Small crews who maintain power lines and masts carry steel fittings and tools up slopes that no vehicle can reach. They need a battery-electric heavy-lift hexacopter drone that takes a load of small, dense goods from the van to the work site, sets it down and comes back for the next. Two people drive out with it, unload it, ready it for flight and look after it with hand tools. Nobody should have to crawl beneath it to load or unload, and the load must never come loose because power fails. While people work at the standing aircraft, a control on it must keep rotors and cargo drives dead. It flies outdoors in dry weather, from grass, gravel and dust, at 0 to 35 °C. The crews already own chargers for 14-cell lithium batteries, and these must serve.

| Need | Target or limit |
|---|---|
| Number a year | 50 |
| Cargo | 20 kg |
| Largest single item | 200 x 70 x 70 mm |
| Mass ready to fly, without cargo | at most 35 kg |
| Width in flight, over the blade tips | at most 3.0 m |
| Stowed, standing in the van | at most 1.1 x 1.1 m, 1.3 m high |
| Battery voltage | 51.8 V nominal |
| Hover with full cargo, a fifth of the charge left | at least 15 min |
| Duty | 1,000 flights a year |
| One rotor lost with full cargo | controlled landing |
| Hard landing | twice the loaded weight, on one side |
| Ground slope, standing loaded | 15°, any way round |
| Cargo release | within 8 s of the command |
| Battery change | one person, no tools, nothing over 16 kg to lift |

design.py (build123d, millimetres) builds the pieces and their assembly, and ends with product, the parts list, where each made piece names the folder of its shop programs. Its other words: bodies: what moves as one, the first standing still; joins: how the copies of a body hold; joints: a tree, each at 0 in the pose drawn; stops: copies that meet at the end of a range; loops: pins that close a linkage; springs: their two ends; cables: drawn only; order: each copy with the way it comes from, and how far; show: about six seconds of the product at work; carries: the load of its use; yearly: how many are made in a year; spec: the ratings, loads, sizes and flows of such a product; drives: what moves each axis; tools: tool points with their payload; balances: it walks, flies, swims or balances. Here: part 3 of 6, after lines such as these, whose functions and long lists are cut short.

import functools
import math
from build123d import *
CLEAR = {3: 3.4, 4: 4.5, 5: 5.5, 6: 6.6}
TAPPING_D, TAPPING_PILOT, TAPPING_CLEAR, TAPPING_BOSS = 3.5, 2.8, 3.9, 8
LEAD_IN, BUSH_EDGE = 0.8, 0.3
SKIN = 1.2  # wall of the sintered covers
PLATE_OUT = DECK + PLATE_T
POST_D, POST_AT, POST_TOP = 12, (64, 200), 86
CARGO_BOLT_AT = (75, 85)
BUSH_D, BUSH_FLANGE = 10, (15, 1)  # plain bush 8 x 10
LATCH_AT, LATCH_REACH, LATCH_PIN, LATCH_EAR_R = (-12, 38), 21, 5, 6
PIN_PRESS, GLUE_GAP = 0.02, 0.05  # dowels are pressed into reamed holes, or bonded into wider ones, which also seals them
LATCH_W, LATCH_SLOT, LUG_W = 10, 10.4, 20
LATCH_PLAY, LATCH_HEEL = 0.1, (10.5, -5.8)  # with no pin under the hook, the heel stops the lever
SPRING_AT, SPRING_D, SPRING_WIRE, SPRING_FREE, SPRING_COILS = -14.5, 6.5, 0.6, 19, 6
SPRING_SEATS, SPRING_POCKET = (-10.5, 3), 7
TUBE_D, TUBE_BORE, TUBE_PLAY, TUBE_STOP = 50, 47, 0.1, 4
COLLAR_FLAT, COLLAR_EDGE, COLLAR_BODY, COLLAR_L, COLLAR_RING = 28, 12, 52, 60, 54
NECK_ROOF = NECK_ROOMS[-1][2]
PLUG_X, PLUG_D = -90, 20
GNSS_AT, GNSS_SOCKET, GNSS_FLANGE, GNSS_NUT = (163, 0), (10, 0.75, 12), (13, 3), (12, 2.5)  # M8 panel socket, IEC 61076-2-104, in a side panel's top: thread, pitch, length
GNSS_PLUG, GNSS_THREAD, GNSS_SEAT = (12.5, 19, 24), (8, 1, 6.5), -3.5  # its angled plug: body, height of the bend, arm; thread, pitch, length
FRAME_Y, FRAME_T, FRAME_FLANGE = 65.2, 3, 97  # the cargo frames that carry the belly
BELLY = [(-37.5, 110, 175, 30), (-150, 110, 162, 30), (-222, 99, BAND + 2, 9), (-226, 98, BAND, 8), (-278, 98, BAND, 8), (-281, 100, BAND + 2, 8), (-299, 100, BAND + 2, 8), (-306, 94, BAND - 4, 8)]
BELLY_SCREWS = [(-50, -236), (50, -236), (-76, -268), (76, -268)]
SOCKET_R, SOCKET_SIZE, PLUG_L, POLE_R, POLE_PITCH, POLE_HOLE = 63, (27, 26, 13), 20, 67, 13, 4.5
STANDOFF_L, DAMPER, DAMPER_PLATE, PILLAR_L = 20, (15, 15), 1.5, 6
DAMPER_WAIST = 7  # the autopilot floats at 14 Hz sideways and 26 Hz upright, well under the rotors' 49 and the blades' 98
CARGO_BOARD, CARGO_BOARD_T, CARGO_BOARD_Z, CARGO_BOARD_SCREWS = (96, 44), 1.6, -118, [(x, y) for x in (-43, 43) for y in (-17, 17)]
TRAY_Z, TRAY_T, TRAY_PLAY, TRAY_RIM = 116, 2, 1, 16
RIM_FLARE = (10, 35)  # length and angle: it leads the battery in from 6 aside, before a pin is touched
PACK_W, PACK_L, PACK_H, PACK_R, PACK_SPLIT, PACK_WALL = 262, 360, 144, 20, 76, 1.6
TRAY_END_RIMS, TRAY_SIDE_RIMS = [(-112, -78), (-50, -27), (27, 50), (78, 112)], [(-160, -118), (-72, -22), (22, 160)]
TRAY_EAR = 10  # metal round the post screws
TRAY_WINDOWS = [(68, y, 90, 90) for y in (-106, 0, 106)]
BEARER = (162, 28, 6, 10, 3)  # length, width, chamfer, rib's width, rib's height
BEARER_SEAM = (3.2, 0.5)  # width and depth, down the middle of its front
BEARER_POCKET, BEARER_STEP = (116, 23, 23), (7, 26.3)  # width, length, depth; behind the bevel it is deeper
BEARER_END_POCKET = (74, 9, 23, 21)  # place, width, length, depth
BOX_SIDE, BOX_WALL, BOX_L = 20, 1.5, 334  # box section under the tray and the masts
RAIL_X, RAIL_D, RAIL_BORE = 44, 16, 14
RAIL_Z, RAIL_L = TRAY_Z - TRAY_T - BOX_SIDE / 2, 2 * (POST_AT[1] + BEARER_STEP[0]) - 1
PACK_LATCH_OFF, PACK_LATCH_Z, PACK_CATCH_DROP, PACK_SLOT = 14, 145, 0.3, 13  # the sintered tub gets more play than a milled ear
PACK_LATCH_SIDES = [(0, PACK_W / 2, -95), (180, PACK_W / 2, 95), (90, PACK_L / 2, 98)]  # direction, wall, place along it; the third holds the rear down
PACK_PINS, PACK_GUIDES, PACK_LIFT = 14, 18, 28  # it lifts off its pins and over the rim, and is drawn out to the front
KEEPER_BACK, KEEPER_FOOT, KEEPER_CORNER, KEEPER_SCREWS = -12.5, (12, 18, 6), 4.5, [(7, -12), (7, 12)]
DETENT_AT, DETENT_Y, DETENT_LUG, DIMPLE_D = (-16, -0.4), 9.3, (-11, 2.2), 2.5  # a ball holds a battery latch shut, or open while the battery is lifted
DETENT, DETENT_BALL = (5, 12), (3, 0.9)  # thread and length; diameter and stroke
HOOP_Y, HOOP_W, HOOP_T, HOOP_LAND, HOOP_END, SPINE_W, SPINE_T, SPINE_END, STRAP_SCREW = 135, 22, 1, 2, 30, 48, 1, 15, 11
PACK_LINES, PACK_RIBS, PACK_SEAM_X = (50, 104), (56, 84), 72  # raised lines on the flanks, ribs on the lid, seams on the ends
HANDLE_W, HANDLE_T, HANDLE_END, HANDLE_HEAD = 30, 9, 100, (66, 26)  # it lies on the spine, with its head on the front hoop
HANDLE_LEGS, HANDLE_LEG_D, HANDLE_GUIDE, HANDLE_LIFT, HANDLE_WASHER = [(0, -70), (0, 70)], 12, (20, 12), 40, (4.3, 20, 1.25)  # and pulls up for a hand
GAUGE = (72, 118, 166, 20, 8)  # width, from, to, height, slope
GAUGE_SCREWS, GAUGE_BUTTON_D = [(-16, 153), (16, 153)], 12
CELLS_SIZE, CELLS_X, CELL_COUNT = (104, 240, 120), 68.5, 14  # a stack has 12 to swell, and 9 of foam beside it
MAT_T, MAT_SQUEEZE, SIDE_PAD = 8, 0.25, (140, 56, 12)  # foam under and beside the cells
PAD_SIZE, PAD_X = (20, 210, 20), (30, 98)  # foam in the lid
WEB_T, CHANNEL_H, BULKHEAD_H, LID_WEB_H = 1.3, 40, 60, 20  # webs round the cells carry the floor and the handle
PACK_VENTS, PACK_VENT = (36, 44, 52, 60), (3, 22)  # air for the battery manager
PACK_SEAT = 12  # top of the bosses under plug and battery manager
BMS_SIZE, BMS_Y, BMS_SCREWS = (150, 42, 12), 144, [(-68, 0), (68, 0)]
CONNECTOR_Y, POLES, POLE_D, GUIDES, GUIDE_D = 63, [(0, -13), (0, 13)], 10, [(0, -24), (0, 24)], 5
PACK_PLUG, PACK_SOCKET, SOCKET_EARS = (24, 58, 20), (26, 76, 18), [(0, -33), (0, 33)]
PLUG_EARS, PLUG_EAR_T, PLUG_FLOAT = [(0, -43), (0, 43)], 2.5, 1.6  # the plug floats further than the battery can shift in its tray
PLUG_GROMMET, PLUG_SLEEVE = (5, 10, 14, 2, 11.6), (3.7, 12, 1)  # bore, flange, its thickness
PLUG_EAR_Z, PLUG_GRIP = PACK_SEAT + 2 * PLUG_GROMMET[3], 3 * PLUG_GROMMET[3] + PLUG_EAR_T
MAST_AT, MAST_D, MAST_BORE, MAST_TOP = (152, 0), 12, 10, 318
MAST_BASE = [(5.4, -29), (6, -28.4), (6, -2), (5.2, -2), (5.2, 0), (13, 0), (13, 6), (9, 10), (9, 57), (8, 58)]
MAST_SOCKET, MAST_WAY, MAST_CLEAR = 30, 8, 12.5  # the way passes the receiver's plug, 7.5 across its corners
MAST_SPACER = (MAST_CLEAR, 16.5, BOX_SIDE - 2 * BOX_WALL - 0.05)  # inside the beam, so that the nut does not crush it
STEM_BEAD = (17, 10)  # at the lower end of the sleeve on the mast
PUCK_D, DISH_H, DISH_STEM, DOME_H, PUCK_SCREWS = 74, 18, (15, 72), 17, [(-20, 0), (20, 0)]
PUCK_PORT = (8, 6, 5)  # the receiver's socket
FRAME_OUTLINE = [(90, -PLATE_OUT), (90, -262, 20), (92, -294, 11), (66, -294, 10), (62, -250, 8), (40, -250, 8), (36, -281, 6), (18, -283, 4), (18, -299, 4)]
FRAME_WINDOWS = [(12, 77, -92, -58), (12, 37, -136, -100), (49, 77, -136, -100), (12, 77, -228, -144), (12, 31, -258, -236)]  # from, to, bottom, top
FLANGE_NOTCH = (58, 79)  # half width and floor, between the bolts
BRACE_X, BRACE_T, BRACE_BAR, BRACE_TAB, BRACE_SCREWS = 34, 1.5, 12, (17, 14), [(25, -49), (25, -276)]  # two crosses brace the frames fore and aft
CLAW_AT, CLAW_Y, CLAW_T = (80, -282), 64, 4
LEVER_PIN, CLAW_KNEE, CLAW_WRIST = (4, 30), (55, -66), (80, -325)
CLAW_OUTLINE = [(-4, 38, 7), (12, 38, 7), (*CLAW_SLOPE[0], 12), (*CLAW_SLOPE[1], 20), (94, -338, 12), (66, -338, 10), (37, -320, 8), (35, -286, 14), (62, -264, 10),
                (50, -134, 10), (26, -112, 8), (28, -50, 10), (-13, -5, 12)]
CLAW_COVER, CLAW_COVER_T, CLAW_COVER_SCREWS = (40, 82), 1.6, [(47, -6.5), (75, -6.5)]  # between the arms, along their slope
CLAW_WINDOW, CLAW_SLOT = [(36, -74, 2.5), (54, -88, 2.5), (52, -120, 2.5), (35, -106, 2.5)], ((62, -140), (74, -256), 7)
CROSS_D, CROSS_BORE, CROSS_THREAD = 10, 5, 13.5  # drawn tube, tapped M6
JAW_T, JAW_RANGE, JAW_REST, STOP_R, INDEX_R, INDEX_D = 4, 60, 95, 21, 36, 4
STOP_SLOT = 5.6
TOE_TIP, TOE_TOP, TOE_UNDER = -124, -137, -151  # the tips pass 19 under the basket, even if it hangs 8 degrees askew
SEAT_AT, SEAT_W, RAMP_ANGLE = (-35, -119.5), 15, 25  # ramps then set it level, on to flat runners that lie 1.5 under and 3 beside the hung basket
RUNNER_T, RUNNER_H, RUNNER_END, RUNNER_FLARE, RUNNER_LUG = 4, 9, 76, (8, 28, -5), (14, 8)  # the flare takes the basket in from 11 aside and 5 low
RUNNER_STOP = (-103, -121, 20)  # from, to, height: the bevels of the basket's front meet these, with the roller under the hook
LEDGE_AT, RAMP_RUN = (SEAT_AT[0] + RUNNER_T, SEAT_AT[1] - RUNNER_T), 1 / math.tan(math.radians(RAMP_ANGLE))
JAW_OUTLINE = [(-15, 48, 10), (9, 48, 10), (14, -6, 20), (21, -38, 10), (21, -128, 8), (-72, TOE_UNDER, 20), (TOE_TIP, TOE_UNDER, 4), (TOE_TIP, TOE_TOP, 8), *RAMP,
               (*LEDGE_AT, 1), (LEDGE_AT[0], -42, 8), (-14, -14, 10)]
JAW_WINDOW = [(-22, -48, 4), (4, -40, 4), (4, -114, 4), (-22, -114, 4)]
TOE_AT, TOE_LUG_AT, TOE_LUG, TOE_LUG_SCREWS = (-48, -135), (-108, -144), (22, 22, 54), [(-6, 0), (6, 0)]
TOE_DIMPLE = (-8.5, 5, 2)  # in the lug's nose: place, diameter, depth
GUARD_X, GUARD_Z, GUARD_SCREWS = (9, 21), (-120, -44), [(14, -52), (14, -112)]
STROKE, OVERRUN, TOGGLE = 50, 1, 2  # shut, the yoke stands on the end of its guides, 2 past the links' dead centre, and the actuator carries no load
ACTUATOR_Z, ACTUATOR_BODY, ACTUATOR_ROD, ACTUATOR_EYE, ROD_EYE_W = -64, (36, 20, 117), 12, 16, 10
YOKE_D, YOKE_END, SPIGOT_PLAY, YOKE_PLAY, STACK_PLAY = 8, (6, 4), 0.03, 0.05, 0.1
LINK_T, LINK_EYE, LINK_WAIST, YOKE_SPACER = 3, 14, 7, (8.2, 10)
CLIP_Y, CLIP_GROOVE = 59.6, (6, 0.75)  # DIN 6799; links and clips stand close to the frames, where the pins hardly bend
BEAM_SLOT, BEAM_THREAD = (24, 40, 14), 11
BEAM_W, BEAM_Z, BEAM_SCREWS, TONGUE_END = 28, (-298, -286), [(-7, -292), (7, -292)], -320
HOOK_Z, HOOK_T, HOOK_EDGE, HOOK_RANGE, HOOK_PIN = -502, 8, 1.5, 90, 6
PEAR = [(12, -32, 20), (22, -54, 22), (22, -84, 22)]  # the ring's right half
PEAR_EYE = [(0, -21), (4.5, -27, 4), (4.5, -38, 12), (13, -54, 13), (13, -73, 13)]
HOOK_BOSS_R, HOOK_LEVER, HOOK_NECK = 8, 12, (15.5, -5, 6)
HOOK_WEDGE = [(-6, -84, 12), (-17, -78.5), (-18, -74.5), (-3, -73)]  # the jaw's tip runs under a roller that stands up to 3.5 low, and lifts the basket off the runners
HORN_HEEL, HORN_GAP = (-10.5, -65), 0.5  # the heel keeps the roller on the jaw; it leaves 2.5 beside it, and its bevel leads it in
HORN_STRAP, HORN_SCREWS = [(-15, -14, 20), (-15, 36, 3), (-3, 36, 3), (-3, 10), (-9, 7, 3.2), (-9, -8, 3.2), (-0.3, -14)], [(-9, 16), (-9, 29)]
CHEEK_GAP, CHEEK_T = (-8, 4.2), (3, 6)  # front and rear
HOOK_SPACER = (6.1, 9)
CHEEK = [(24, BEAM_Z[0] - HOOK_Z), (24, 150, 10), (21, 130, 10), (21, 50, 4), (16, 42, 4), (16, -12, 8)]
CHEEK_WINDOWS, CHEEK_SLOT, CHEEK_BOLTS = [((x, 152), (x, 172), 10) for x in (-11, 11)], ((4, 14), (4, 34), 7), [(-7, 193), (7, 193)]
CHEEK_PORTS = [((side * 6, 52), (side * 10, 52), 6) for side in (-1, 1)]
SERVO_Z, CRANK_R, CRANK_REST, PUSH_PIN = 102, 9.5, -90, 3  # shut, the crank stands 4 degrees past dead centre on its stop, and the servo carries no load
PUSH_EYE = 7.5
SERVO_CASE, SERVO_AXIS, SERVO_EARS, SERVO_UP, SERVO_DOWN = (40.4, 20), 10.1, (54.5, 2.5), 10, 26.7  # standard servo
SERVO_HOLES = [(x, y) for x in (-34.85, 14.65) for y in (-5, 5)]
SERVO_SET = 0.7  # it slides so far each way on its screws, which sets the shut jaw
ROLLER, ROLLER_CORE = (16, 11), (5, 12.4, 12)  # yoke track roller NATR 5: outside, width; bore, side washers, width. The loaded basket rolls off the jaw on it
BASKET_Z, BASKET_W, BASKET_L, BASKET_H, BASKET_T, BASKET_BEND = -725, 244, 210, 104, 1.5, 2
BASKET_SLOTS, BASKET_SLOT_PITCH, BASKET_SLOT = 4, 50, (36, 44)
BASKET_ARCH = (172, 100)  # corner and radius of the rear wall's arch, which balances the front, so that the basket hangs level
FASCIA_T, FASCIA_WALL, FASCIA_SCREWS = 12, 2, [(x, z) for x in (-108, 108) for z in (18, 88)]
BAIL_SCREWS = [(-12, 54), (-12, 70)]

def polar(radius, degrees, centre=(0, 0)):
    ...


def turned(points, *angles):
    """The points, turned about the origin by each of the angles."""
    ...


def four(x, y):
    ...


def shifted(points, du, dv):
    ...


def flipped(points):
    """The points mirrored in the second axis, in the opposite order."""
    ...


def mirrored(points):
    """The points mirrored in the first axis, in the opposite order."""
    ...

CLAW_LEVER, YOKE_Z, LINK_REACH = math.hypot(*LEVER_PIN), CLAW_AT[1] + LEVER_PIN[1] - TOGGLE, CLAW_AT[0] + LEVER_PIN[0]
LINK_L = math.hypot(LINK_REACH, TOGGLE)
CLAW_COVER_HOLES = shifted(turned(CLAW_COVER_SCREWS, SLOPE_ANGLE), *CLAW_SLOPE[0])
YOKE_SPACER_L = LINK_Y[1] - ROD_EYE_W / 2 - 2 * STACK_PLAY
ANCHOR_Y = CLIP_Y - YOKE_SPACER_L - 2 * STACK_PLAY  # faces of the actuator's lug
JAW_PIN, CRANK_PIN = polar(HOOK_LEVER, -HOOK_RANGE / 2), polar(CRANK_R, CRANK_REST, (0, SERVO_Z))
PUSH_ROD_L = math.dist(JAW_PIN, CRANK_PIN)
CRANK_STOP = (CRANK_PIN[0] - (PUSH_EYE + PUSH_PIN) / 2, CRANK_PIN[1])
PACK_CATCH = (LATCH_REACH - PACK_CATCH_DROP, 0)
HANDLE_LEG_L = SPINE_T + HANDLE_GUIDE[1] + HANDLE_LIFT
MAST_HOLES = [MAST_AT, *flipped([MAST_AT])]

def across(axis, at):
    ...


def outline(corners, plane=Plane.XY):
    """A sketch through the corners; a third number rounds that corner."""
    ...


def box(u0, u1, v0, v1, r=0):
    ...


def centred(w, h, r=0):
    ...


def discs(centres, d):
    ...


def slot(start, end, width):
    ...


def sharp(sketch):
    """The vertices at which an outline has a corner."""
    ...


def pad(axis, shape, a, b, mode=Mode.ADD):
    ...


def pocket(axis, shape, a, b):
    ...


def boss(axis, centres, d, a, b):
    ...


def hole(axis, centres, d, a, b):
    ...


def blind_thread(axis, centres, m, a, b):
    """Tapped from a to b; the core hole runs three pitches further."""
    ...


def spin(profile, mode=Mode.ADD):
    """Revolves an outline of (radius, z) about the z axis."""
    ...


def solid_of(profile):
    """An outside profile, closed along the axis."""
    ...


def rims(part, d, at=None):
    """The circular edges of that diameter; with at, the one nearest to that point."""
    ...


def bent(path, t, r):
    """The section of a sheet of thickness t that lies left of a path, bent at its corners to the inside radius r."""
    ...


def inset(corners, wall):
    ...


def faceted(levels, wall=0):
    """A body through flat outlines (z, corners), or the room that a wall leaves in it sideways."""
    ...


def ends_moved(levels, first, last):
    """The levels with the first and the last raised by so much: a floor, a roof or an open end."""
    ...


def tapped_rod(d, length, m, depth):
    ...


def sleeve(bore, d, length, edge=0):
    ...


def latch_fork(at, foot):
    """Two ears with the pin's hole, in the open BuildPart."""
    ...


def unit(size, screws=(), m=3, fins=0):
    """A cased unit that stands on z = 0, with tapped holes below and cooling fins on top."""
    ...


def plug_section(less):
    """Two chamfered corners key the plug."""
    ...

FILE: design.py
def make_arm_plug():
    with BuildPart() as plug:
        pad("X", plug_section(0.98), -10, 0)
        pad("X", plug_section(0), 0, PLUG_L)
    return plug.part


def make_damper_foot():
    with BuildPart() as foot:
        boss("Z", [(0, 0)], DAMPER[0] - 0.6, 0, DAMPER_PLATE)
        boss("Z", [(0, 0)], 4, -10, 0)
    return foot.part


def make_damper_cap():
    with BuildPart() as cap:
        boss("Z", [(0, 0)], DAMPER[0] - 0.6, DAMPER[1] - DAMPER_PLATE, DAMPER[1])
        boss("Z", [(0, 0)], 6.2, DAMPER[1] - 5, DAMPER[1])
        hole("Z", [(0, 0)], 4, DAMPER[1] - 4, DAMPER[1])
    return cap.part


def make_damper_rubber():
    r, waist, low, high = DAMPER[0] / 2, DAMPER_WAIST / 2, DAMPER_PLATE, DAMPER[1] - DAMPER_PLATE
    with BuildPart() as rubber:
        spin(solid_of([(r, low), (r, low + 1), (waist, low + 3, 2), (waist, high - 4, 2), (r, high - 1), (r, high)]))
        hole("Z", [(0, 0)], 6.2, DAMPER[1] - 5, DAMPER[1])
    return rubber.part


def push_button(d, depth):
    with BuildPart() as button:
        spin([(0, -depth), (d / 2, -depth), (d / 2, 0), (d / 2 + 2, 0), (d / 2 + 2, 1.5), (d / 2, 2), (d / 2 - 1, 4), (0, 4.5)])
    return button.part


def make_gnss_socket():
    """Its flange bears on z = 0."""
    (m, _, length), (flange, t) = GNSS_SOCKET, GNSS_FLANGE
    with BuildPart() as socket:
        spin(solid_of([(m / 2, -length), (m / 2, 0), (flange / 2, 0), (flange / 2, t)]))
        hole("Z", [(0, 0)], GNSS_THREAD[0], GNSS_SEAT - 0.5, t)
    return socket.part


def make_gnss_plug():
    """Its ring ends on z = 0, and its lead leaves along x."""
    (d, bend, arm), (m, _, length) = GNSS_PLUG, GNSS_THREAD
    with BuildPart() as plug:
        spin(solid_of([(m / 2, 0), (m / 2, length), (m / 2 + 1, length), (m / 2 + 1, bend - d / 2 - 2), (d / 2, bend - d / 2 - 2), (d / 2, bend + d / 2, 3)]))
        boss("X", [(0, bend)], d - 2, 0, arm)
    return plug.part


def grommet(sizes, panel):
    (bore, groove, flange, lip, barb), face = sizes, panel / 2
    with BuildPart() as ring:
        spin([(bore / 2, face + lip), (flange / 2, face + lip, 1.5), (flange / 2, face), (groove / 2, face), (groove / 2, -face), (barb / 2, -face), (groove / 2 - 1, -face - 2 * lip), (bore / 2, -face - 2 * lip)])
    return ring.part


def make_hole_plug():
    """Its barb closes behind the pod's roof."""
    r, under = PLUG_D / 2, NECK_ROOF - COLLAR_FLAT
    with BuildPart() as plug:
        spin([(0, 2), (r - 2, 1), (r - 2, under - 3), (r - 0.6, under - 3), (r + 0.8, under), (r, under), (r, 0), (r + 2, 0), (r + 2, 2), (r - 2, 5, 6), (0, 6)])
    return plug.part


# ---- Battery tray and masts
def make_tray_post():
    return sleeve(CLEAR[5], POST_D, POST_TOP - PLATE_OUT, LEAD_IN / 2)


def make_tray_bearer():
    length, width, bevel, rib_w, rib_h = BEARER
    height, holes = TRAY_Z - TRAY_T - POST_TOP, [(-POST_AT[0], 0), (POST_AT[0], 0)]
    with BuildPart() as bearer:
        pad("X", [(-width / 2, 0), (width / 2, 0), (width / 2, height), (bevel - width / 2, height), (-width / 2, height - bevel)], -length / 2, length / 2)
        for x, _ in holes:
            pad("Z", shifted(centred(rib_w, width + rib_h), x, -rib_h / 2), 0, height)
        pocket("Z", centred(*BEARER_POCKET[:2], 5.5), 0, BEARER_POCKET[2])
        pocket("Z", box(-BEARER_POCKET[0] / 2, BEARER_POCKET[0] / 2, -BEARER_STEP[0], BEARER_POCKET[1] / 2, 5.5), 0, BEARER_STEP[1])
        for side in (-1, 1):
            pocket("Z", shifted(centred(*BEARER_END_POCKET[1:3], 4.2), side * BEARER_END_POCKET[0], 0), 0, BEARER_END_POCKET[3])
        hole("Z", holes, CLEAR[5], 0, height)
        pocket("Z", box(-BEARER_SEAM[0] / 2, BEARER_SEAM[0] / 2, -width, BEARER_SEAM[1] - width / 2), 0, height)
        hole("Y", [(side * RAIL_X, RAIL_Z - POST_TOP) for side in (-1, 1)], RAIL_D + TUBE_PLAY, BEARER_POCKET[1] / 2 - 1, width / 2)
    return bearer.part


def make_tray_beam():
    """Lies under the middle of the tray, on the two rails, and carries the masts."""
    with BuildPart() as beam:
        pad("X", centred(BOX_SIDE, BOX_SIDE), -BOX_L / 2, BOX_L / 2)
        pocket("X", centred(BOX_SIDE - 2 * BOX_WALL, BOX_SIDE - 2 * BOX_WALL), -BOX_L / 2, BOX_L / 2)
        hole("Y", [(-RAIL_X, 0), (RAIL_X, 0)], RAIL_D + TUBE_PLAY, -BOX_SIDE / 2, BOX_SIDE / 2)
        hole("Z", MAST_HOLES, MAST_CLEAR, -BOX_SIDE / 2, BOX_SIDE / 2)
    return beam.part


def keeper_holes():
    return [p for angle, wall, along in PACK_LATCH_SIDES for p in turned(shifted(KEEPER_SCREWS, wall + PACK_LATCH_OFF, along), angle)]


def make_tray():
    """Its upper face lies on z = 0."""
    w, l = PACK_W / 2 + TRAY_PLAY + TRAY_T, PACK_L / 2 + TRAY_PLAY + TRAY_T
    flat_w, flat_l = w - 2 * TRAY_T, l - 2 * TRAY_T
    with BuildPart() as tray:
        pad("Z", centred(2 * flat_w, 2 * flat_l, 16), -TRAY_T, 0)
        for x in (-POST_AT[0], POST_AT[0]):
            pad("Z", shifted(centred(2 * TRAY_EAR, 2 * (POST_AT[1] + TRAY_EAR - 2), 6), x, 0), -TRAY_T, 0)
        pad("Z", centred(BOX_L, 30, 10), -TRAY_T, 0)
        for angle, wall, along in PACK_LATCH_SIDES:
            pad("Z", turned(box(wall - 20, wall + PACK_LATCH_OFF + KEEPER_FOOT[0] + 1, along - KEEPER_FOOT[1], along + KEEPER_FOOT[1], 4), angle), -TRAY_T, 0)
        for axis, reach, spans in (("X", l, TRAY_END_RIMS), ("Y", w, TRAY_SIDE_RIMS)):
            rim = bent([(reach - 4 * TRAY_T, -TRAY_T), (reach, -TRAY_T), (reach, TRAY_RIM), polar(RIM_FLARE[0], 90 - RIM_FLARE[1], (reach, TRAY_RIM))], TRAY_T, TRAY_T)
            for a, b in spans:
                pad(axis, flipped(rim), a, b)
                if (a, b) != TRAY_END_RIMS[0]:  # the rear latch stands there
                    pad(axis, rim, a, b)
        for x, y, a, b in TRAY_WINDOWS:
            for side in (-1, 1):
                pocket("Z", shifted(centred(a, b, 10), side * x, y), -TRAY_T, 0)
        pocket("Z", shifted(centred(POLE_D + 4, 2 * GUIDES[1][1] + GUIDE_D + 3, 2), 0, CONNECTOR_Y), -TRAY_T, 0)
        hole("Z", shifted(SOCKET_EARS, 0, CONNECTOR_Y), CLEAR[3], -TRAY_T, 0)
        hole("Z", four(*POST_AT), CLEAR[5], -TRAY_T, 0)
        hole("Z", keeper_holes(), CLEAR[4], -TRAY_T, 0)
        hole("Z", MAST_HOLES, MAST_CLEAR, -TRAY_T, 0)
    return tray.part


def make_latch_keeper():
    """Carries a battery latch; its axes are the lever's, so that its foot looks toward -x."""
    foot, (lug_end, r) = TRAY_Z - PACK_LATCH_Z, DETENT_LUG
    face, half, wide = foot + KEEPER_FOOT[2], LUG_W / 2, KEEPER_FOOT[1]
    with BuildPart() as keeper:
        pad("Z", [(foot, -wide), (face, -wide), (face, -half, KEEPER_CORNER), (LATCH_HEEL[0], -half), (LATCH_HEEL[0], half), (lug_end, half, KEEPER_CORNER), (lug_end, wide), (foot, wide)], KEEPER_BACK, -LATCH_EAR_R)
        pad("X", box(-wide, wide, KEEPER_BACK, KEEPER_FOOT[0]), foot, face)
        pad("Z", [(foot, 0), (face, 0), (face, DETENT_Y, r), (lug_end, DETENT_Y), (lug_end, wide), (foot, wide)], KEEPER_BACK, LATCH_EAR_R)
        for side in (-1, 1):  # the ears are square toward the lug
            pad("Y", box(-LATCH_EAR_R, 0, 0, LATCH_EAR_R), side * LATCH_SLOT / 2, side * LUG_W / 2)
        latch_fork((0, 0), -LATCH_EAR_R)
        hole("Z", [(SPRING_AT, 0)], SPRING_POCKET, SPRING_SEATS[0], -LATCH_EAR_R)
        hole("X", [(y, x) for x, y in KEEPER_SCREWS], 4, foot, face)
        hole("Y", [DETENT_AT], DETENT[0], DETENT_Y - 1, wide)
    return keeper.part


def make_detent_body():
    """A ball plunger; its face lies on z = 0."""
    (m, length), (ball, _) = DETENT, DETENT_BALL
    with BuildPart() as body:
        add(sleeve(ball + 0.1, m, length, 0.4), rotation=(180, 0, 0))
        boss("Z", [(0, 0)], m - 1, -length, -0.6 * length)
        pocket("Z", centred(m, 0.8), -length, 0.9 - length)
    return body.part


def make_detent_ball():
    d, stroke = DETENT_BALL
    with BuildPart() as ball:
        with Locations((0, 0, stroke - d / 2)):
            Sphere(d / 2)
    return ball.part


def make_mast_spacer():
    return sleeve(*MAST_SPACER, BUSH_EDGE)


def make_mast_base():
    top = MAST_BASE[-1][1]
    with BuildPart() as base:
        spin(solid_of(MAST_BASE))
        hole("Z", [(0, 0)], MAST_WAY, MAST_BASE[0][1], top)
        hole("Z", [(0, 0)], MAST_D + TUBE_PLAY, top - MAST_SOCKET, top)
    return base.part

def make_antenna_dish():
    """The mast ends on z = 0."""
    r, (stem_d, stem_l) = PUCK_D / 2, DISH_STEM
    with BuildPart() as dish:
        spin([(MAST_D / 2 + 0.1, -stem_l), (stem_d / 2, -stem_l), (stem_d / 2, 2, 4), (r - 8, 6, 10), (r, 13, 3), (r, DISH_H), (r - 2, DISH_H), (r - 2, 13.5), (r - 9, 8), (MAST_WAY / 2 + 1, 5),
              (MAST_WAY / 2 + 1, 0), (MAST_D / 2 + 0.1, 0)])
        spin([(stem_d / 2, -stem_l), (STEM_BEAD[0] / 2, 2 - stem_l), (STEM_BEAD[0] / 2, STEM_BEAD[1] - 2 - stem_l), (stem_d / 2, STEM_BEAD[1] - stem_l)])
        boss("Z", PUCK_SCREWS, 10, 6, DISH_H)
        hole("Z", PUCK_SCREWS, CLEAR[3], 0, DISH_H)
        hole("Z", PUCK_SCREWS, 6.5, 0, DISH_H - 4)
    return dish.part


def make_antenna():
    r = PUCK_D / 2
    with BuildPart() as puck:
        spin([(0, 0), (r, 0), (r, 4, 3), (r - 12, DOME_H - 5, 14), (8, DOME_H - 2), (6, DOME_H), (0, DOME_H)])
        hole("Z", PUCK_SCREWS, 3, 0, 6)
        pocket("Z", centred(*PUCK_PORT[:2]), 0, PUCK_PORT[2])
    return puck.part


# ---- Battery, from the middle of its underside
@functools.cache
def pack_body(grown=0):
    with BuildPart() as body:
        pad("Z", centred(PACK_W + 2 * grown, PACK_L + 2 * grown), max(-grown, 0), PACK_H + grown)
        fillet(body.edges() - body.edges().group_by(Axis.Z)[0], PACK_R + grown)
    return body.part


def arch(half, top, foot, t, r):
    """Section of a strap that lies over the battery."""
    return bent([(-half, foot), (-half, top), (half, top), (half, foot)], t, r)


@functools.cache
def pack_shell():
    with BuildPart() as shell:
        add(pack_body())
        for y in (-HOOP_Y, HOOP_Y):  # lands under the hoops
            pad("Y", arch(PACK_W / 2 - 1, PACK_H - 1, HOOP_END, HOOP_LAND + 1, PACK_R - 1), y - HOOP_W / 2, y + HOOP_W / 2)
        pocket("Z", centred(SPINE_W + 1, PACK_L), PACK_H, PACK_H + HOOP_LAND)
        length = HOOP_Y - HOOP_W
        for z in PACK_LINES:
            pad("X", slot((-length, z), (length, z), 3), -PACK_W / 2 - 1, PACK_W / 2 + 1)
        for x, y in [p for x in PACK_RIBS for p in four(x, length / 2)]:
            pad("Z", slot((x, y - length / 2 + 12), (x, y + length / 2 - 12), 7), PACK_H - 1, PACK_H + 1.2)
        for x in (-PACK_SEAM_X, PACK_SEAM_X):
            pad("Y", slot((x, HOOP_END), (x, PACK_H - PACK_R - 2), 2), -PACK_L / 2 - 0.6, PACK_L / 2 + 0.6)
        add(pack_body(-PACK_WALL), mode=Mode.SUBTRACT)
    return shell.part


def catch_ears(wall, along):
    """Two ears for a catch pin on the wall at x = wall, which is doubled behind them."""
    x, z = wall + PACK_LATCH_OFF, PACK_LATCH_Z + PACK_CATCH[0] - TRAY_Z
    ear = [(wall - 1, z - 9), (x + LATCH_PIN, z - LATCH_EAR_R, 4), (x + LATCH_PIN, z + LATCH_EAR_R, 4), (wall - 1, z + 18)]
    with BuildPart() as ears:
        pad("X", shifted(centred(LUG_W + 6, 2 * LUG_W, 8), along, z), wall - 2 * PACK_WALL, wall - 1)
        for edge in (-1, 1):
            pad("Y", ear, along + edge * PACK_SLOT / 2, along + edge * LUG_W / 2)
        hole("Y", [(x, z)], LATCH_PIN + 2 * GLUE_GAP, along - LUG_W / 2, along + LUG_W / 2)
    return ears.part


def make_battery_tub():
    w, l, inner, end = PACK_W / 2, PACK_L / 2, CELLS_X - CELLS_SIZE[0] / 2 - 0.5, CELLS_SIZE[1] / 2 + 0.5
    hoop_screws, spine_screws = [(y, HOOP_END + STRAP_SCREW) for y in (-HOOP_Y, HOOP_Y)], [(x, SPINE_END + STRAP_SCREW) for x in (-12, 12)]
    with BuildPart() as tub:
        add(pack_shell())
        split(bisect_by=across("Z", PACK_SPLIT), keep=Keep.BOTTOM)
        chamfer(tub.edges().group_by(Axis.Z)[0], 1)
        plan = centred(PACK_W, PACK_L, PACK_R)
        pad("Z", inset(plan, 1) - inset(plan, PACK_WALL + 1.4), PACK_SPLIT - 4, PACK_SPLIT)
        pad("Z", inset(plan, PACK_WALL + 0.3) - inset(plan, PACK_WALL + 1.4), PACK_SPLIT, PACK_SPLIT + 5)  # lip in the lid
        for side in (-1, 1):
            pad("X", box(1 - l, end + WEB_T, PACK_WALL, CHANNEL_H), side * (inner - WEB_T), side * inner)
            pad("Y", box(1 - w, w - 1, PACK_WALL, BULKHEAD_H), side * end, side * (end + WEB_T))
            boss("X", hoop_screws, TAPPING_BOSS, side * (w - 12), side * (w - 1))
            hole("X", hoop_screws, TAPPING_PILOT, side * (w - 10.5), side * (w + HOOP_LAND))
            boss("Y", spine_screws, TAPPING_BOSS, side * (l - 14), side * (l - 1))
            hole("Y", spine_screws, TAPPING_PILOT, side * (l - 12.5), side * l)
            for x in PACK_VENTS:
                pocket("Z", slot((side * x, BMS_Y - PACK_VENT[1] / 2), (side * x, BMS_Y + PACK_VENT[1] / 2), PACK_VENT[0]), 0, PACK_WALL)
                pocket("Y", slot((side * x, HOOP_END), (side * x, HOOP_END + PACK_VENT[1]), PACK_VENT[0]), l - PACK_WALL, l)
        pocket("Y", box(WEB_T - inner, inner - WEB_T, CHANNEL_H / 2, PACK_SPLIT), end, end + WEB_T)  # way of the main leads
        for angle, wall, along in PACK_LATCH_SIDES:
            add(catch_ears(wall, along), rotation=(0, 0, angle))
        pocket("Z", shifted(centred(PACK_PLUG[0] + 2 * PLUG_FLOAT, PACK_SOCKET[1] - 1), 0, CONNECTOR_Y), 0, PACK_WALL)  # it also clears the socket's screws
        seats = shifted(PLUG_EARS, 0, CONNECTOR_Y) + shifted(BMS_SCREWS, 0, BMS_Y)
        boss("Z", seats, TAPPING_BOSS + 1, PACK_WALL, PACK_SEAT)
        hole("Z", seats, TAPPING_PILOT, PACK_WALL, PACK_SEAT)
    return tub.part


def make_battery_lid():
    with BuildPart() as lid:
        add(pack_shell())
        split(bisect_by=across("Z", PACK_SPLIT), keep=Keep.TOP)
        inner = CELLS_X - CELLS_SIZE[0] / 2 - 0.5
        for side in (-1, 1):
            pad("X", box(-HOOP_Y, HOOP_Y, PACK_H - LID_WEB_H, PACK_H - 1), side * (inner - WEB_T), side * inner)
        for _, y in HANDLE_LEGS:
            pad("Z", shifted(centred(2 * inner - WEB_T, HANDLE_GUIDE[0]), 0, y), PACK_H - HANDLE_GUIDE[1], PACK_H - 1)
        hole("Z", HANDLE_LEGS, HANDLE_LEG_D + 0.5, PACK_H - HANDLE_GUIDE[1], PACK_H)
        boss("Z", GAUGE_SCREWS, TAPPING_BOSS, PACK_H - 10, PACK_H - 1)
        hole("Z", GAUGE_SCREWS, TAPPING_PILOT, PACK_H - 10, PACK_H)
        hole("Z", [(0, GAUGE_SCREWS[0][1])], 6, PACK_H - PACK_WALL, PACK_H)
    return lid.part


def make_battery_hoop():
    with BuildPart() as hoop:
        pad("Y", arch(PACK_W / 2 + HOOP_LAND, PACK_H + HOOP_LAND, HOOP_END, HOOP_T, PACK_R + HOOP_LAND), -HOOP_W / 2, HOOP_W / 2)
        hole("X", [(0, HOOP_END + STRAP_SCREW)], TAPPING_CLEAR, -PACK_W, PACK_W)
    return hoop.part


def make_battery_spine():
    with BuildPart() as spine:
        pad("X", arch(PACK_L / 2, PACK_H, SPINE_END, SPINE_T, PACK_R), -SPINE_W / 2, SPINE_W / 2)
        hole("Y", [(x, SPINE_END + STRAP_SCREW) for x in (-12, 12)], TAPPING_CLEAR, -PACK_L, PACK_L)
        hole("Z", GAUGE_SCREWS, TAPPING_CLEAR, PACK_H, PACK_H + SPINE_T)
        hole("Z", [(0, GAUGE_SCREWS[0][1])], 6, PACK_H, PACK_H + SPINE_T)
        hole("Z", HANDLE_LEGS, HANDLE_LEG_D + 1, PACK_H, PACK_H + SPINE_T)
    return spine.part


def make_battery_handle():
    """Lies on the spine with z = 0. Its undercut flanks take the finger tips."""
    half, (head_w, head_l), hoop_top = HANDLE_W / 2, HANDLE_HEAD, HOOP_LAND + HOOP_T - SPINE_T
    side = [(half - 6, 0), (half, HANDLE_T - 4), (half, HANDLE_T, 3)]
    with BuildPart() as handle:
        pad("Y", side + flipped(side), head_l / 2 - HOOP_Y, HANDLE_END)
        pad("Z", shifted(centred(head_w, head_l + 2, 4), 0, 1 - HOOP_Y), hoop_top + 0.5, HANDLE_T - 1)
        boss("Z", HANDLE_LEGS, HANDLE_LEG_D, -HANDLE_LEG_L, 0)
        chamfer(handle.edges().group_by(Axis.Z)[0], LEAD_IN)
        hole("Z", HANDLE_LEGS, TAPPING_PILOT, -HANDLE_LEG_L, 18 - HANDLE_LEG_L)
    return handle.part


def make_gauge_housing():
    """Stands on the spine, astride the rear hoop."""
    width, near, far, height, slope = GAUGE
    levels = [(0, box(-width / 2, width / 2, near, far)), (height, box(slope / 2 - width / 2, width / 2 - slope / 2, near + slope, far - 2))]
    with BuildPart() as housing:
        add(faceted(levels))
        add(faceted(ends_moved(levels, -1, -3), 2), mode=Mode.SUBTRACT)
        boss("Z", GAUGE_SCREWS, TAPPING_BOSS + 3, 0, height)
        pocket("Z", box(-width, width, HOOP_Y - HOOP_W / 2 - 0.3, HOOP_Y + HOOP_W / 2 + 0.3), 0, HOOP_LAND + HOOP_T - SPINE_T + 0.3)
        hole("Z", GAUGE_SCREWS, TAPPING_CLEAR, 0, height)
        hole("Z", GAUGE_SCREWS, TAPPING_BOSS - 0.5, 3, height)
        hole("Z", [(0, HOOP_Y + 3)], GAUGE_BUTTON_D + 0.3, height - 3, height)
    return housing.part


def make_cell_pack():
    w, l, h = CELLS_SIZE
    with BuildPart() as pack:
        pad("Z", centred(w, l, 3), 0, h)
        for k in range(1, CELL_COUNT):  # the pouch cells lie flat, one on the other
            pocket("Z", outline(centred(w + 2, l + 2)) - outline(centred(w - 3, l - 3)), k * h / CELL_COUNT - 0.4, k * h / CELL_COUNT + 0.4)
    return pack.part


def make_cell_pad():
    with BuildPart() as foam:
        pad("Z", centred(*PAD_SIZE[:2], 4), 0, PAD_SIZE[2])
    return foam.part


def make_cell_mat():
    with BuildPart() as foam:
        pad("Z", centred(*CELLS_SIZE[:2], 4), 0, MAT_T)
    return foam.part


def make_side_pad():
    with BuildPart() as foam:
        pad("Z", centred(*SIDE_PAD[:2], 4), 0, SIDE_PAD[2])
    return foam.part


def make_battery_manager():
    with BuildPart() as manager:
        pad("Z", centred(*BMS_SIZE[:2], 3), 0, 2)
        with Locations((0, -3, 2)):
            add(unit((BMS_SIZE[0] - 30, BMS_SIZE[1] - 10, BMS_SIZE[2] - 2), fins=11))
        hole("Z", BMS_SCREWS, TAPPING_CLEAR, 0, 2)
    return manager.part


def make_battery_plug():
    with BuildPart() as plug:
        pad("Z", centred(*PACK_PLUG[:2], 2), 0.5, PACK_PLUG[2])
        pad("Z", slot(*PLUG_EARS, PLUG_GROMMET[2] + 2), PLUG_EAR_Z, PLUG_EAR_Z + PLUG_EAR_T)
        hole("Z", PLUG_EARS, PLUG_GROMMET[1], 0, PACK_PLUG[2])
        hole("Z", POLES, POLE_D + 0.1, 0, PACK_PINS + 1)
        hole("Z", GUIDES, GUIDE_D + 0.06, 0, PACK_GUIDES + 1)
        chamfer(rims(plug, GUIDE_D + 0.06).group_by(Axis.Z)[0], 2)
    return plug.part


def make_plug_sleeve():
    bore, flange, t = PLUG_SLEEVE
    with BuildPart() as bush:
        add(sleeve(bore, PLUG_GROMMET[0], PLUG_GRIP))
        with Locations((0, 0, PLUG_GRIP)):
            add(sleeve(bore, flange, t))
    return bush.part


def make_battery_socket():
    """Its face lies on z = 0, under the tray; the guide pins meet the plug first."""
    with BuildPart() as socket:
        pad("Z", centred(*PACK_SOCKET[:2], 2), -PACK_SOCKET[2], 0)
        hole("Z", SOCKET_EARS, 3, -8, 0)
        for centres, d, length in ((POLES, POLE_D, PACK_PINS), (GUIDES, GUIDE_D, PACK_GUIDES)):
            boss("Z", centres, d, 0, TRAY_T + length)
            chamfer(socket.edges().group_by(Axis.Z)[-1], 2)
    return socket.part


# ---- Cradle
def cargo_frame(guide_w):
    """The rear one, at its place under the hub; the front one is the same, turned round."""
    back = FRAME_Y + FRAME_T
    with BuildPart() as frame:
        pad("X", bent([(FRAME_FLANGE, -PLATE_OUT), (FRAME_Y, -PLATE_OUT), (FRAME_Y, FRAME_OUTLINE[-1][1])], FRAME_T, FRAME_T), -BELLY[0][1], BELLY[0][1])
        pad("Y", FRAME_OUTLINE + flipped(FRAME_OUTLINE), 0, FRAME_FLANGE, Mode.INTERSECT)
        for window in FRAME_WINDOWS:
            pocket("Y", box(*window, 6), FRAME_Y, back)
            pocket("Y", flipped(box(*window, 6)), FRAME_Y, back)
        pocket("Z", box(-FLANGE_NOTCH[0], FLANGE_NOTCH[0], FLANGE_NOTCH[1], 2 * FRAME_FLANGE, 8), -PLATE_OUT - FRAME_T, -PLATE_OUT)
        hole("Y", BRACE_SCREWS + flipped(BRACE_SCREWS), CLEAR[4], FRAME_Y, back)
        hole("Z", four(*CARGO_BOLT_AT)[:2], CLEAR[6], -PLATE_OUT - FRAME_T, -PLATE_OUT)
        hole("Y", [CLAW_AT, *flipped([CLAW_AT])], BUSH_D, FRAME_Y, back)
        hole("Y", [(0, ACTUATOR_Z)], YOKE_END[0] + 0.2, FRAME_Y, back)
        pocket("Y", slot((0, YOKE_Z), (0, YOKE_Z + STROKE + OVERRUN), guide_w), FRAME_Y, back)
        hole("Y", BEAM_SCREWS, CLEAR[5], FRAME_Y, back)
        hole("Y", BELLY_SCREWS, 3, FRAME_Y, back)
        hole("Y", shifted(CARGO_BOARD_SCREWS, 0, CARGO_BOARD_Z), 3, FRAME_Y, back)
    return frame.part


def make_cargo_frame():
    return cargo_frame(YOKE_END[0] + YOKE_PLAY)


def make_frame_brace():
    """The right one, at its place between the frames."""
    (_, high), (_, low), (tab_l, tab_w) = *BRACE_SCREWS, BRACE_TAB
    face, reach = BRACE_X + BRACE_T, FRAME_Y - 2 * BRACE_T - BRACE_BAR / 2 - 2.5
    with BuildPart() as brace:
        for side in (-1, 1):
            pad("X", slot((side * reach, high), (-side * reach, low), BRACE_BAR), BRACE_X, face)
        for _, z in BRACE_SCREWS:
            pad("Z", bent([(face - tab_l, -FRAME_Y), (face, -FRAME_Y), (face, FRAME_Y), (face - tab_l, FRAME_Y)], BRACE_T, BRACE_T), z - tab_w / 2, z + tab_w / 2)
        hole("Y", BRACE_SCREWS, CLEAR[4], -FRAME_Y, FRAME_Y)
    return brace.part


def make_claw_arm():
    """From its upper pivot."""
    faces = -CLAW_T / 2, CLAW_T / 2
    with BuildSketch() as arc_slot:
        SlotArc(Edge.make_three_point_arc(*[polar(STOP_R, JAW_REST + JAW_RANGE * t, CLAW_WRIST) for t in (0, 0.5, 1)]), STOP_SLOT)
    with BuildPart() as arm:
        pad("Y", CLAW_OUTLINE, *faces)
        pocket("Y", CLAW_WINDOW, *faces)
        pocket("Y", slot(*CLAW_SLOT), *faces)
        pocket("Y", arc_slot.sketch, *faces)
        hole("Y", [(0, 0), CLAW_KNEE, CLAW_WRIST], 6.1, *faces)
        hole("Y", [LEVER_PIN], YOKE_END[0], *faces)
        hole("Y", CLAW_COVER_HOLES, TAPPING_CLEAR, *faces)
        hole("Y", [polar(INDEX_R, JAW_REST + a, CLAW_WRIST) for a in (0, JAW_RANGE)], INDEX_D + 0.1, *faces)
    return arm.part


def cross_tube(length):
    with BuildPart() as tube:
        add(tapped_rod(CROSS_D, length, 6, CROSS_THREAD))
        hole("Z", [(0, 0)], CROSS_BORE, 0, length)
    return tube.part


def make_claw_rod():
    return cross_tube(2 * (CLAW_Y - CLAW_T))


def make_claw_cover():
    """From the top of the arms' slope, which runs along x."""
    half = CLAW_Y - CLAW_T
    with BuildPart() as cover:
        pad("Y", box(*CLAW_COVER, -CLAW_COVER_T, 0), -half, half)
        for side in (-1, 1):
            for x, z in CLAW_COVER_SCREWS:
                pad("Y", box(x - TAPPING_BOSS / 2, x + TAPPING_BOSS / 2, z, 0), side * (half - 11), side * half)
            boss("Y", CLAW_COVER_SCREWS, TAPPING_BOSS, side * (half - 11), side * half)
            hole("Y", CLAW_COVER_SCREWS, TAPPING_PILOT, side * (half - 11), side * half)
    return cover.part


def make_toe_rod():
    return cross_tube(2 * FRAME_Y)


def make_claw_jaw():
    """From its pivot."""
    faces = -JAW_T / 2, JAW_T / 2
    with BuildPart() as jaw:
        pad("Y", JAW_OUTLINE, *faces)
        pocket("Y", JAW_WINDOW, *faces)
        hole("Y", [(0, 0)], BUSH_D, *faces)
        hole("Y", [polar(STOP_R, JAW_REST)], 5, *faces)
        hole("Y", [polar(INDEX_R, JAW_REST)], 8, *faces)
        hole("Y", [TOE_AT], CLEAR[6], *faces)
        hole("Y", GUARD_SCREWS + shifted(TOE_LUG_SCREWS, *TOE_LUG_AT), TAPPING_CLEAR, *faces)
    return jaw.part


def runner(rear):
    """From the jaw's pivot; rear: the sign of y at which the basket comes in. It lies on both jaws' ledges, and the toe rod holds it down."""
    (x, z), (back, under), (start, end, stop_h), (lug_w, lug_l), (out, run, drop) = SEAT_AT, LEDGE_AT, RUNNER_STOP, RUNNER_LUG, RUNNER_FLARE
    inner, tip, ledge = x - SEAT_W, x - SEAT_W - (RUNNER_T - SKIN) * RAMP_RUN, FRAME_Y - 2 * STACK_PLAY
    section = [(back - 1, under), (back, under + 1), (back, z + RUNNER_H), (back - SKIN, z + RUNNER_H), (x, z + RUNNER_H / 2), (x, z, 1), (inner, z), (tip, under + SKIN), (tip, under)]
    stop = [(x, start), (inner, start - SEAT_W), (inner, end), (back, end), (back, start)]
    with BuildPart() as rail:
        pad("Y", section, rear * end, rear * RUNNER_END)
        extrude(across("Y", rear * RUNNER_END) * outline(section), math.hypot(*RUNNER_FLARE), dir=(out, rear * run, drop))
        pad("Z", stop if rear > 0 else mirrored(stop), under + 1, z + stop_h)
        for side in (-1, 1):
            pad("Y", box(TOE_AT[0] - lug_w / 2, TOE_AT[0] + lug_w / 2, TOE_AT[1], under), side * (ledge - lug_l), side * ledge)
            boss("Y", [TOE_AT], lug_w, side * (ledge - lug_l), side * ledge)
        hole("Y", [TOE_AT], CROSS_D + 0.2, -ledge, ledge)
    return rail.part


def make_right_runner():
    return runner(1)


def make_left_runner():
    return runner(-1)


def make_jaw_guard():
    low, high = GUARD_Z
    with BuildPart() as guard:
        pad("Y", box(*GUARD_X, low, high, 3), -FRAME_Y, FRAME_Y)
        pocket("X", box(14 - FRAME_Y, FRAME_Y - 14, low + 4, high - 4, 4), GUARD_X[0], GUARD_X[1] - 2.5)
        for y in (-32, 0, 32):
            pocket("X", slot((y, low + 20), (y, high - 20), 16), *GUARD_X)
        for side in (-1, 1):
            hole("Y", GUARD_SCREWS, TAPPING_PILOT, side * FRAME_Y, side * (FRAME_Y - 12))
    return guard.part


def make_toe_lug():
    """From between its screws, on the jaw's front face."""
    width, height, length = TOE_LUG
    top, under = TOE_TOP - TOE_LUG_AT[1], TOE_UNDER - TOE_LUG_AT[1]
    with BuildPart() as lug:
        pad("X", [(0, top), (14 - length, top - 3, 6), (-length, top - 10, 4), (-length, top - height, 3), (JAW_T, top - height), (JAW_T, under - 0.2), (0, under - 0.2)], -width / 2, width / 2)
        hole("Y", TOE_LUG_SCREWS, TAPPING_PILOT, -14, 0)
        hole("Y", [(0, TOE_DIMPLE[0])], TOE_DIMPLE[1], -length, TOE_DIMPLE[2] - length)
    return lug.part


def spigot_profile(plate):
    """One end of a pin that stands between two plates, each so far from the middle."""
    r, end_r, end_l, half = YOKE_D / 2, (YOKE_END[0] - SPIGOT_PLAY) / 2, YOKE_END[1], plate - STACK_PLAY
    return [(r, half - 0.4), (r - 0.4, half), (end_r, half), (end_r, half + end_l - 0.5), (end_r - 0.5, half + end_l)]


def make_yoke_pin():
    r, (groove_d, groove_w) = YOKE_D / 2, CLIP_GROOVE
    upper = [(r, CLIP_Y), (groove_d / 2, CLIP_Y), (groove_d / 2, CLIP_Y + groove_w), (r, CLIP_Y + groove_w), *spigot_profile(FRAME_Y)]
    with BuildPart() as pin:
        spin(solid_of(mirrored(upper) + upper))
    return pin.part


def make_lever_pin():
    upper = spigot_profile(CLAW_Y - CLAW_T)
    with BuildPart() as pin:
        spin(solid_of(mirrored(upper) + upper))
    return pin.part


def make_yoke_spacer():
    return sleeve(*YOKE_SPACER, YOKE_SPACER_L, BUSH_EDGE)


def link(length, big, small, waist, t):
    """A flat link along x; big and small: the hole and the width at each end."""
    with BuildPart() as bar:
        with BuildSketch() as plan:
            add([discs([(0, 0)], small[1]), discs([(length, 0)], big[1]), outline(box(0, length, -waist / 2, waist / 2))])
            fillet(sharp(plan.sketch_local), waist)
        extrude(amount=t)
        hole("Z", [(0, 0)], small[0], 0, t)
        hole("Z", [(length, 0)], big[0], 0, t)
    return bar.part


def make_claw_link():
    return link(LINK_L, (YOKE_D + YOKE_PLAY, LINK_EYE), (YOKE_D + YOKE_PLAY, LINK_EYE), LINK_WAIST, LINK_T)


def make_actuator_case():
    w, d, length = ACTUATOR_BODY
    with BuildPart() as case:
        pad("Z", box(-d / 2, w - d / 2, -d / 2, d / 2, 8), -length, -ACTUATOR_EYE / 2 - 2)
        pad("Y", centred(ACTUATOR_EYE, ACTUATOR_EYE + 4, 4), -ANCHOR_Y, ANCHOR_Y)
        hole("Y", [(0, 0)], YOKE_D + 0.1, -ANCHOR_Y, ANCHOR_Y)
        hole("Z", [(0, 0)], ACTUATOR_ROD + 0.1, -length, -30)
    return case.part


def make_actuator_rod():
    with BuildPart() as rod:
        boss("Z", [(0, 0)], ACTUATOR_ROD, ACTUATOR_EYE / 2 - 2, ACTUATOR_Z - YOKE_Z - STROKE - 32)
        boss("Y", [(0, 0)], ACTUATOR_EYE, -ROD_EYE_W / 2, ROD_EYE_W / 2)
        hole("Y", [(0, 0)], YOKE_D + 0.1, -ROD_EYE_W / 2, ROD_EYE_W / 2)
    return rod.part


def make_hook_beam():
    with BuildPart() as beam:
        pad("Z", centred(BEAM_W, 2 * FRAME_Y), *BEAM_Z)
        pad("Z", box(-BEAM_W / 2, BEAM_W / 2, *CHEEK_GAP), TONGUE_END, BEAM_Z[0])
        hole("Y", shifted(CHEEK_BOLTS, 0, HOOK_Z), CLEAR[5], *CHEEK_GAP)
        for side in (-1, 1):
            blind_thread("Y", BEAM_SCREWS, 5, side * FRAME_Y, side * (FRAME_Y - BEAM_THREAD))
            pocket("Z", slot((0, side * BEAM_SLOT[0]), (0, side * BEAM_SLOT[1]), BEAM_SLOT[2]), *BEAM_Z)
    return beam.part


def make_plunger_body():
    with BuildPart() as body:
        boss("Z", [(0, 0)], 8, -15, 0)
        with BuildSketch():
            RegularPolygon(5, 6, major_radius=False)
        extrude(amount=5)
        hole("Z", [(0, 0)], INDEX_D + 0.06, -15, 5)
    return body.part


def make_plunger_pin():
    with BuildPart() as pin:
        spin([(0, -19), (INDEX_D / 2 - 0.3, -19), (INDEX_D / 2, -18.7), (INDEX_D / 2, 5.3), (5.6, 5.3), (5.6, 11, 4), (9, 15, 2), (9, 20, 3), (0, 22.3)])
    return pin.part


# ---- Hook
def make_hook_jaw():
    touch = math.degrees(math.atan2(HOOK_NECK[1], HOOK_NECK[0]) + math.acos(HOOK_BOSS_R / math.hypot(*HOOK_NECK[:2])))
    with BuildSketch() as plan:
        add(outline([(0, 0), polar(HOOK_BOSS_R, touch), HOOK_NECK, *PEAR, *HOOK_WEDGE, *PEAR_EYE[::-1]]))
        Circle(HOOK_BOSS_R)
        fillet(plan.vertices().sort_by_distance((0, -HOOK_BOSS_R, 0))[0], 3.2)
    with BuildPart() as jaw:
        pad("Y", plan.sketch, -HOOK_T / 2, HOOK_T / 2)
        chamfer(jaw.edges().filter_by(lambda e: abs(e.center().Y) > HOOK_T / 2 - 0.1), HOOK_EDGE)
        hole("Y", [(0, 0)], HOOK_PIN + 0.05, -HOOK_T / 2, HOOK_T / 2)
        hole("Y", [JAW_PIN], PUSH_PIN - PIN_PRESS, -HOOK_T / 2, HOOK_T / 2)
    return jaw.part


def make_hook_horn():
    """The ring's fixed half; the jaw's wedge shuts under it."""
    (tip_x, tip_z), (root_x, root_z), (heel_x, heel_z) = *HOOK_WEDGE[-2:], HORN_HEEL
    bottom, gap = PEAR[-1][1], HORN_STRAP[-1][0]
    under = lambda x: (x, root_z + HORN_GAP + (x - root_x) * (root_z - tip_z) / (root_x - tip_x))
    half = flipped(PEAR)[::-1] + [(1, bottom), (1, heel_z), (heel_x, heel_z), (-PEAR_EYE[-1][0], heel_z + 4, 4)] + flipped(PEAR_EYE[1:-1])
    with BuildPart() as horn:
        pad("Y", [*half, (gap, PEAR_EYE[0][1]), *HORN_STRAP[::-1]], -HOOK_T / 2, CHEEK_GAP[1])
        pocket("Y", [under(-2 * PEAR[-1][0]), under(heel_x), (heel_x, heel_z), (2, heel_z), (2, 2 * bottom), (-2 * PEAR[-1][0], 2 * bottom)], -HOOK_T, HOOK_T)
        chamfer(horn.edges().filter_by(lambda e: abs(e.center().Y) > HOOK_T / 2 - 0.1), HOOK_EDGE)
        hole("Y", HORN_SCREWS, CLEAR[4], -HOOK_T, HOOK_T)
    return horn.part


def cheek(t):
    with BuildPart() as plate:
        pad("Y", CHEEK + flipped(CHEEK), 0, t)
        for window in [*CHEEK_WINDOWS, *CHEEK_PORTS, CHEEK_SLOT]:
            pocket("Y", slot(*window), 0, t)
    return plate.part


def make_front_cheek():
    t = CHEEK_T[0]
    with BuildPart() as plate:
        add(cheek(t))
        hole("Y", CHEEK_BOLTS, CLEAR[5], 0, t)
        hole("Y", HORN_SCREWS, CLEAR[4], 0, t)
        hole("Y", [(0, 0)], HOOK_PIN + 0.05, 0, t)
        hole("Y", [CRANK_STOP], PUSH_PIN - PIN_PRESS, 0, t)
    return plate.part


def make_rear_cheek():
    t = CHEEK_T[1]
    with BuildPart() as plate:
        add(cheek(t))
        pocket("Y", shifted(centred(SERVO_CASE[1] + 0.5, SERVO_CASE[0] + 2 * SERVO_SET + 0.3), 0, SERVO_Z + SERVO_CASE[0] / 2 - SERVO_AXIS), 0, t)
        hole("Y", [CRANK_PIN], 7.6, 0, t)  # lets the servo's horn through
        hole("Y", CHEEK_BOLTS + [(0, 0)], 5, 0, t)
        hole("Y", HORN_SCREWS, 4, 0, t)
        hole("Y", [(y, SERVO_Z - x) for x, y in SERVO_HOLES], 3, 0, t)
    return plate.part


def make_hook_spacer():
    return sleeve(*HOOK_SPACER, -HOOK_T / 2 - CHEEK_GAP[0])


def make_roller():
    return sleeve(ROLLER_CORE[1] + 0.1, *ROLLER, BUSH_EDGE)


def make_push_rod():
    return link(PUSH_ROD_L, (PUSH_PIN + 0.05, PUSH_EYE), (PUSH_PIN + 0.05, PUSH_EYE), 5, LINK_T)


def make_servo_case():
    mid = SERVO_AXIS - SERVO_CASE[0] / 2
    with BuildPart() as case:
        pad("Z", shifted(centred(*SERVO_CASE, 1), mid, 0), -SERVO_DOWN, SERVO_UP)
        pad("Z", shifted(centred(SERVO_EARS[0], SERVO_CASE[1], 1.6), mid, 0), 0, SERVO_EARS[1])
        hole("Z", SERVO_HOLES, 4.4, 0, SERVO_EARS[1])
        boss("Z", [(0, 0)], 13, SERVO_UP, SERVO_UP + 1.6)
        hole("Z", [(0, 0)], 6, SERVO_UP - 2, SERVO_UP + 1.6)
    return case.part

def make_servo_crank():
    """The servo's output with its single aluminium horn, which points along x."""
    with BuildPart() as crank:
        boss("Z", [(0, 0)], 5.9, SERVO_UP - 2, SERVO_UP + 2.1)
        pad("Z", discs([(0, 0)], 11) + slot((0, 0), (CRANK_R, 0), 7), SERVO_UP + 2.1, SERVO_UP + 6.9)
        hole("Z", [(CRANK_R, 0)], PUSH_PIN + GLUE_GAP, SERVO_UP, SERVO_UP + 7)
    return crank.part


# ---- Basket
def slot_places():
    return [(BASKET_SLOT_PITCH * (k - (BASKET_SLOTS - 1) / 2), BASKET_H / 2) for k in range(BASKET_SLOTS)]


def make_basket():
    w, l, back = BASKET_W / 2, BASKET_L / 2, BASKET_T + BASKET_BEND
    trough = lambda half: bent([(-half, BASKET_H), (-half, 0), (half, 0), (half, BASKET_H)], BASKET_T, BASKET_BEND)
    with BuildPart() as basket:
        pad("Y", trough(w), back + 1.5 - l, l - back - 1.5)
        pad("X", trough(l), back + 1.5 - w, w - back - 1.5)
        pad("Y", [(back + 1.5 - w, BASKET_H), (0, *BASKET_ARCH), (w - back - 1.5, BASKET_H)], l - BASKET_T, l)
        pad("Z", centred(2 * (w - back), 2 * (l - back)), 0, BASKET_T)
        for x, z in slot_places():
            pocket("Y", shifted(centred(*BASKET_SLOT, 8), x, z), -l, BASKET_T - l)
            pocket("Z", slot((x, 22 - l), (x, l - 38), 16), 0, BASKET_T)
        for y in (-60, -37, 48):
            pocket("X", slot((y, 26), (y, BASKET_H - 26), 16), -w, w)
        hole("Y", FASCIA_SCREWS, TAPPING_CLEAR, -l, BASKET_T - l)
        hole("X", BAIL_SCREWS, CLEAR[4], -w, w)
    return basket.part
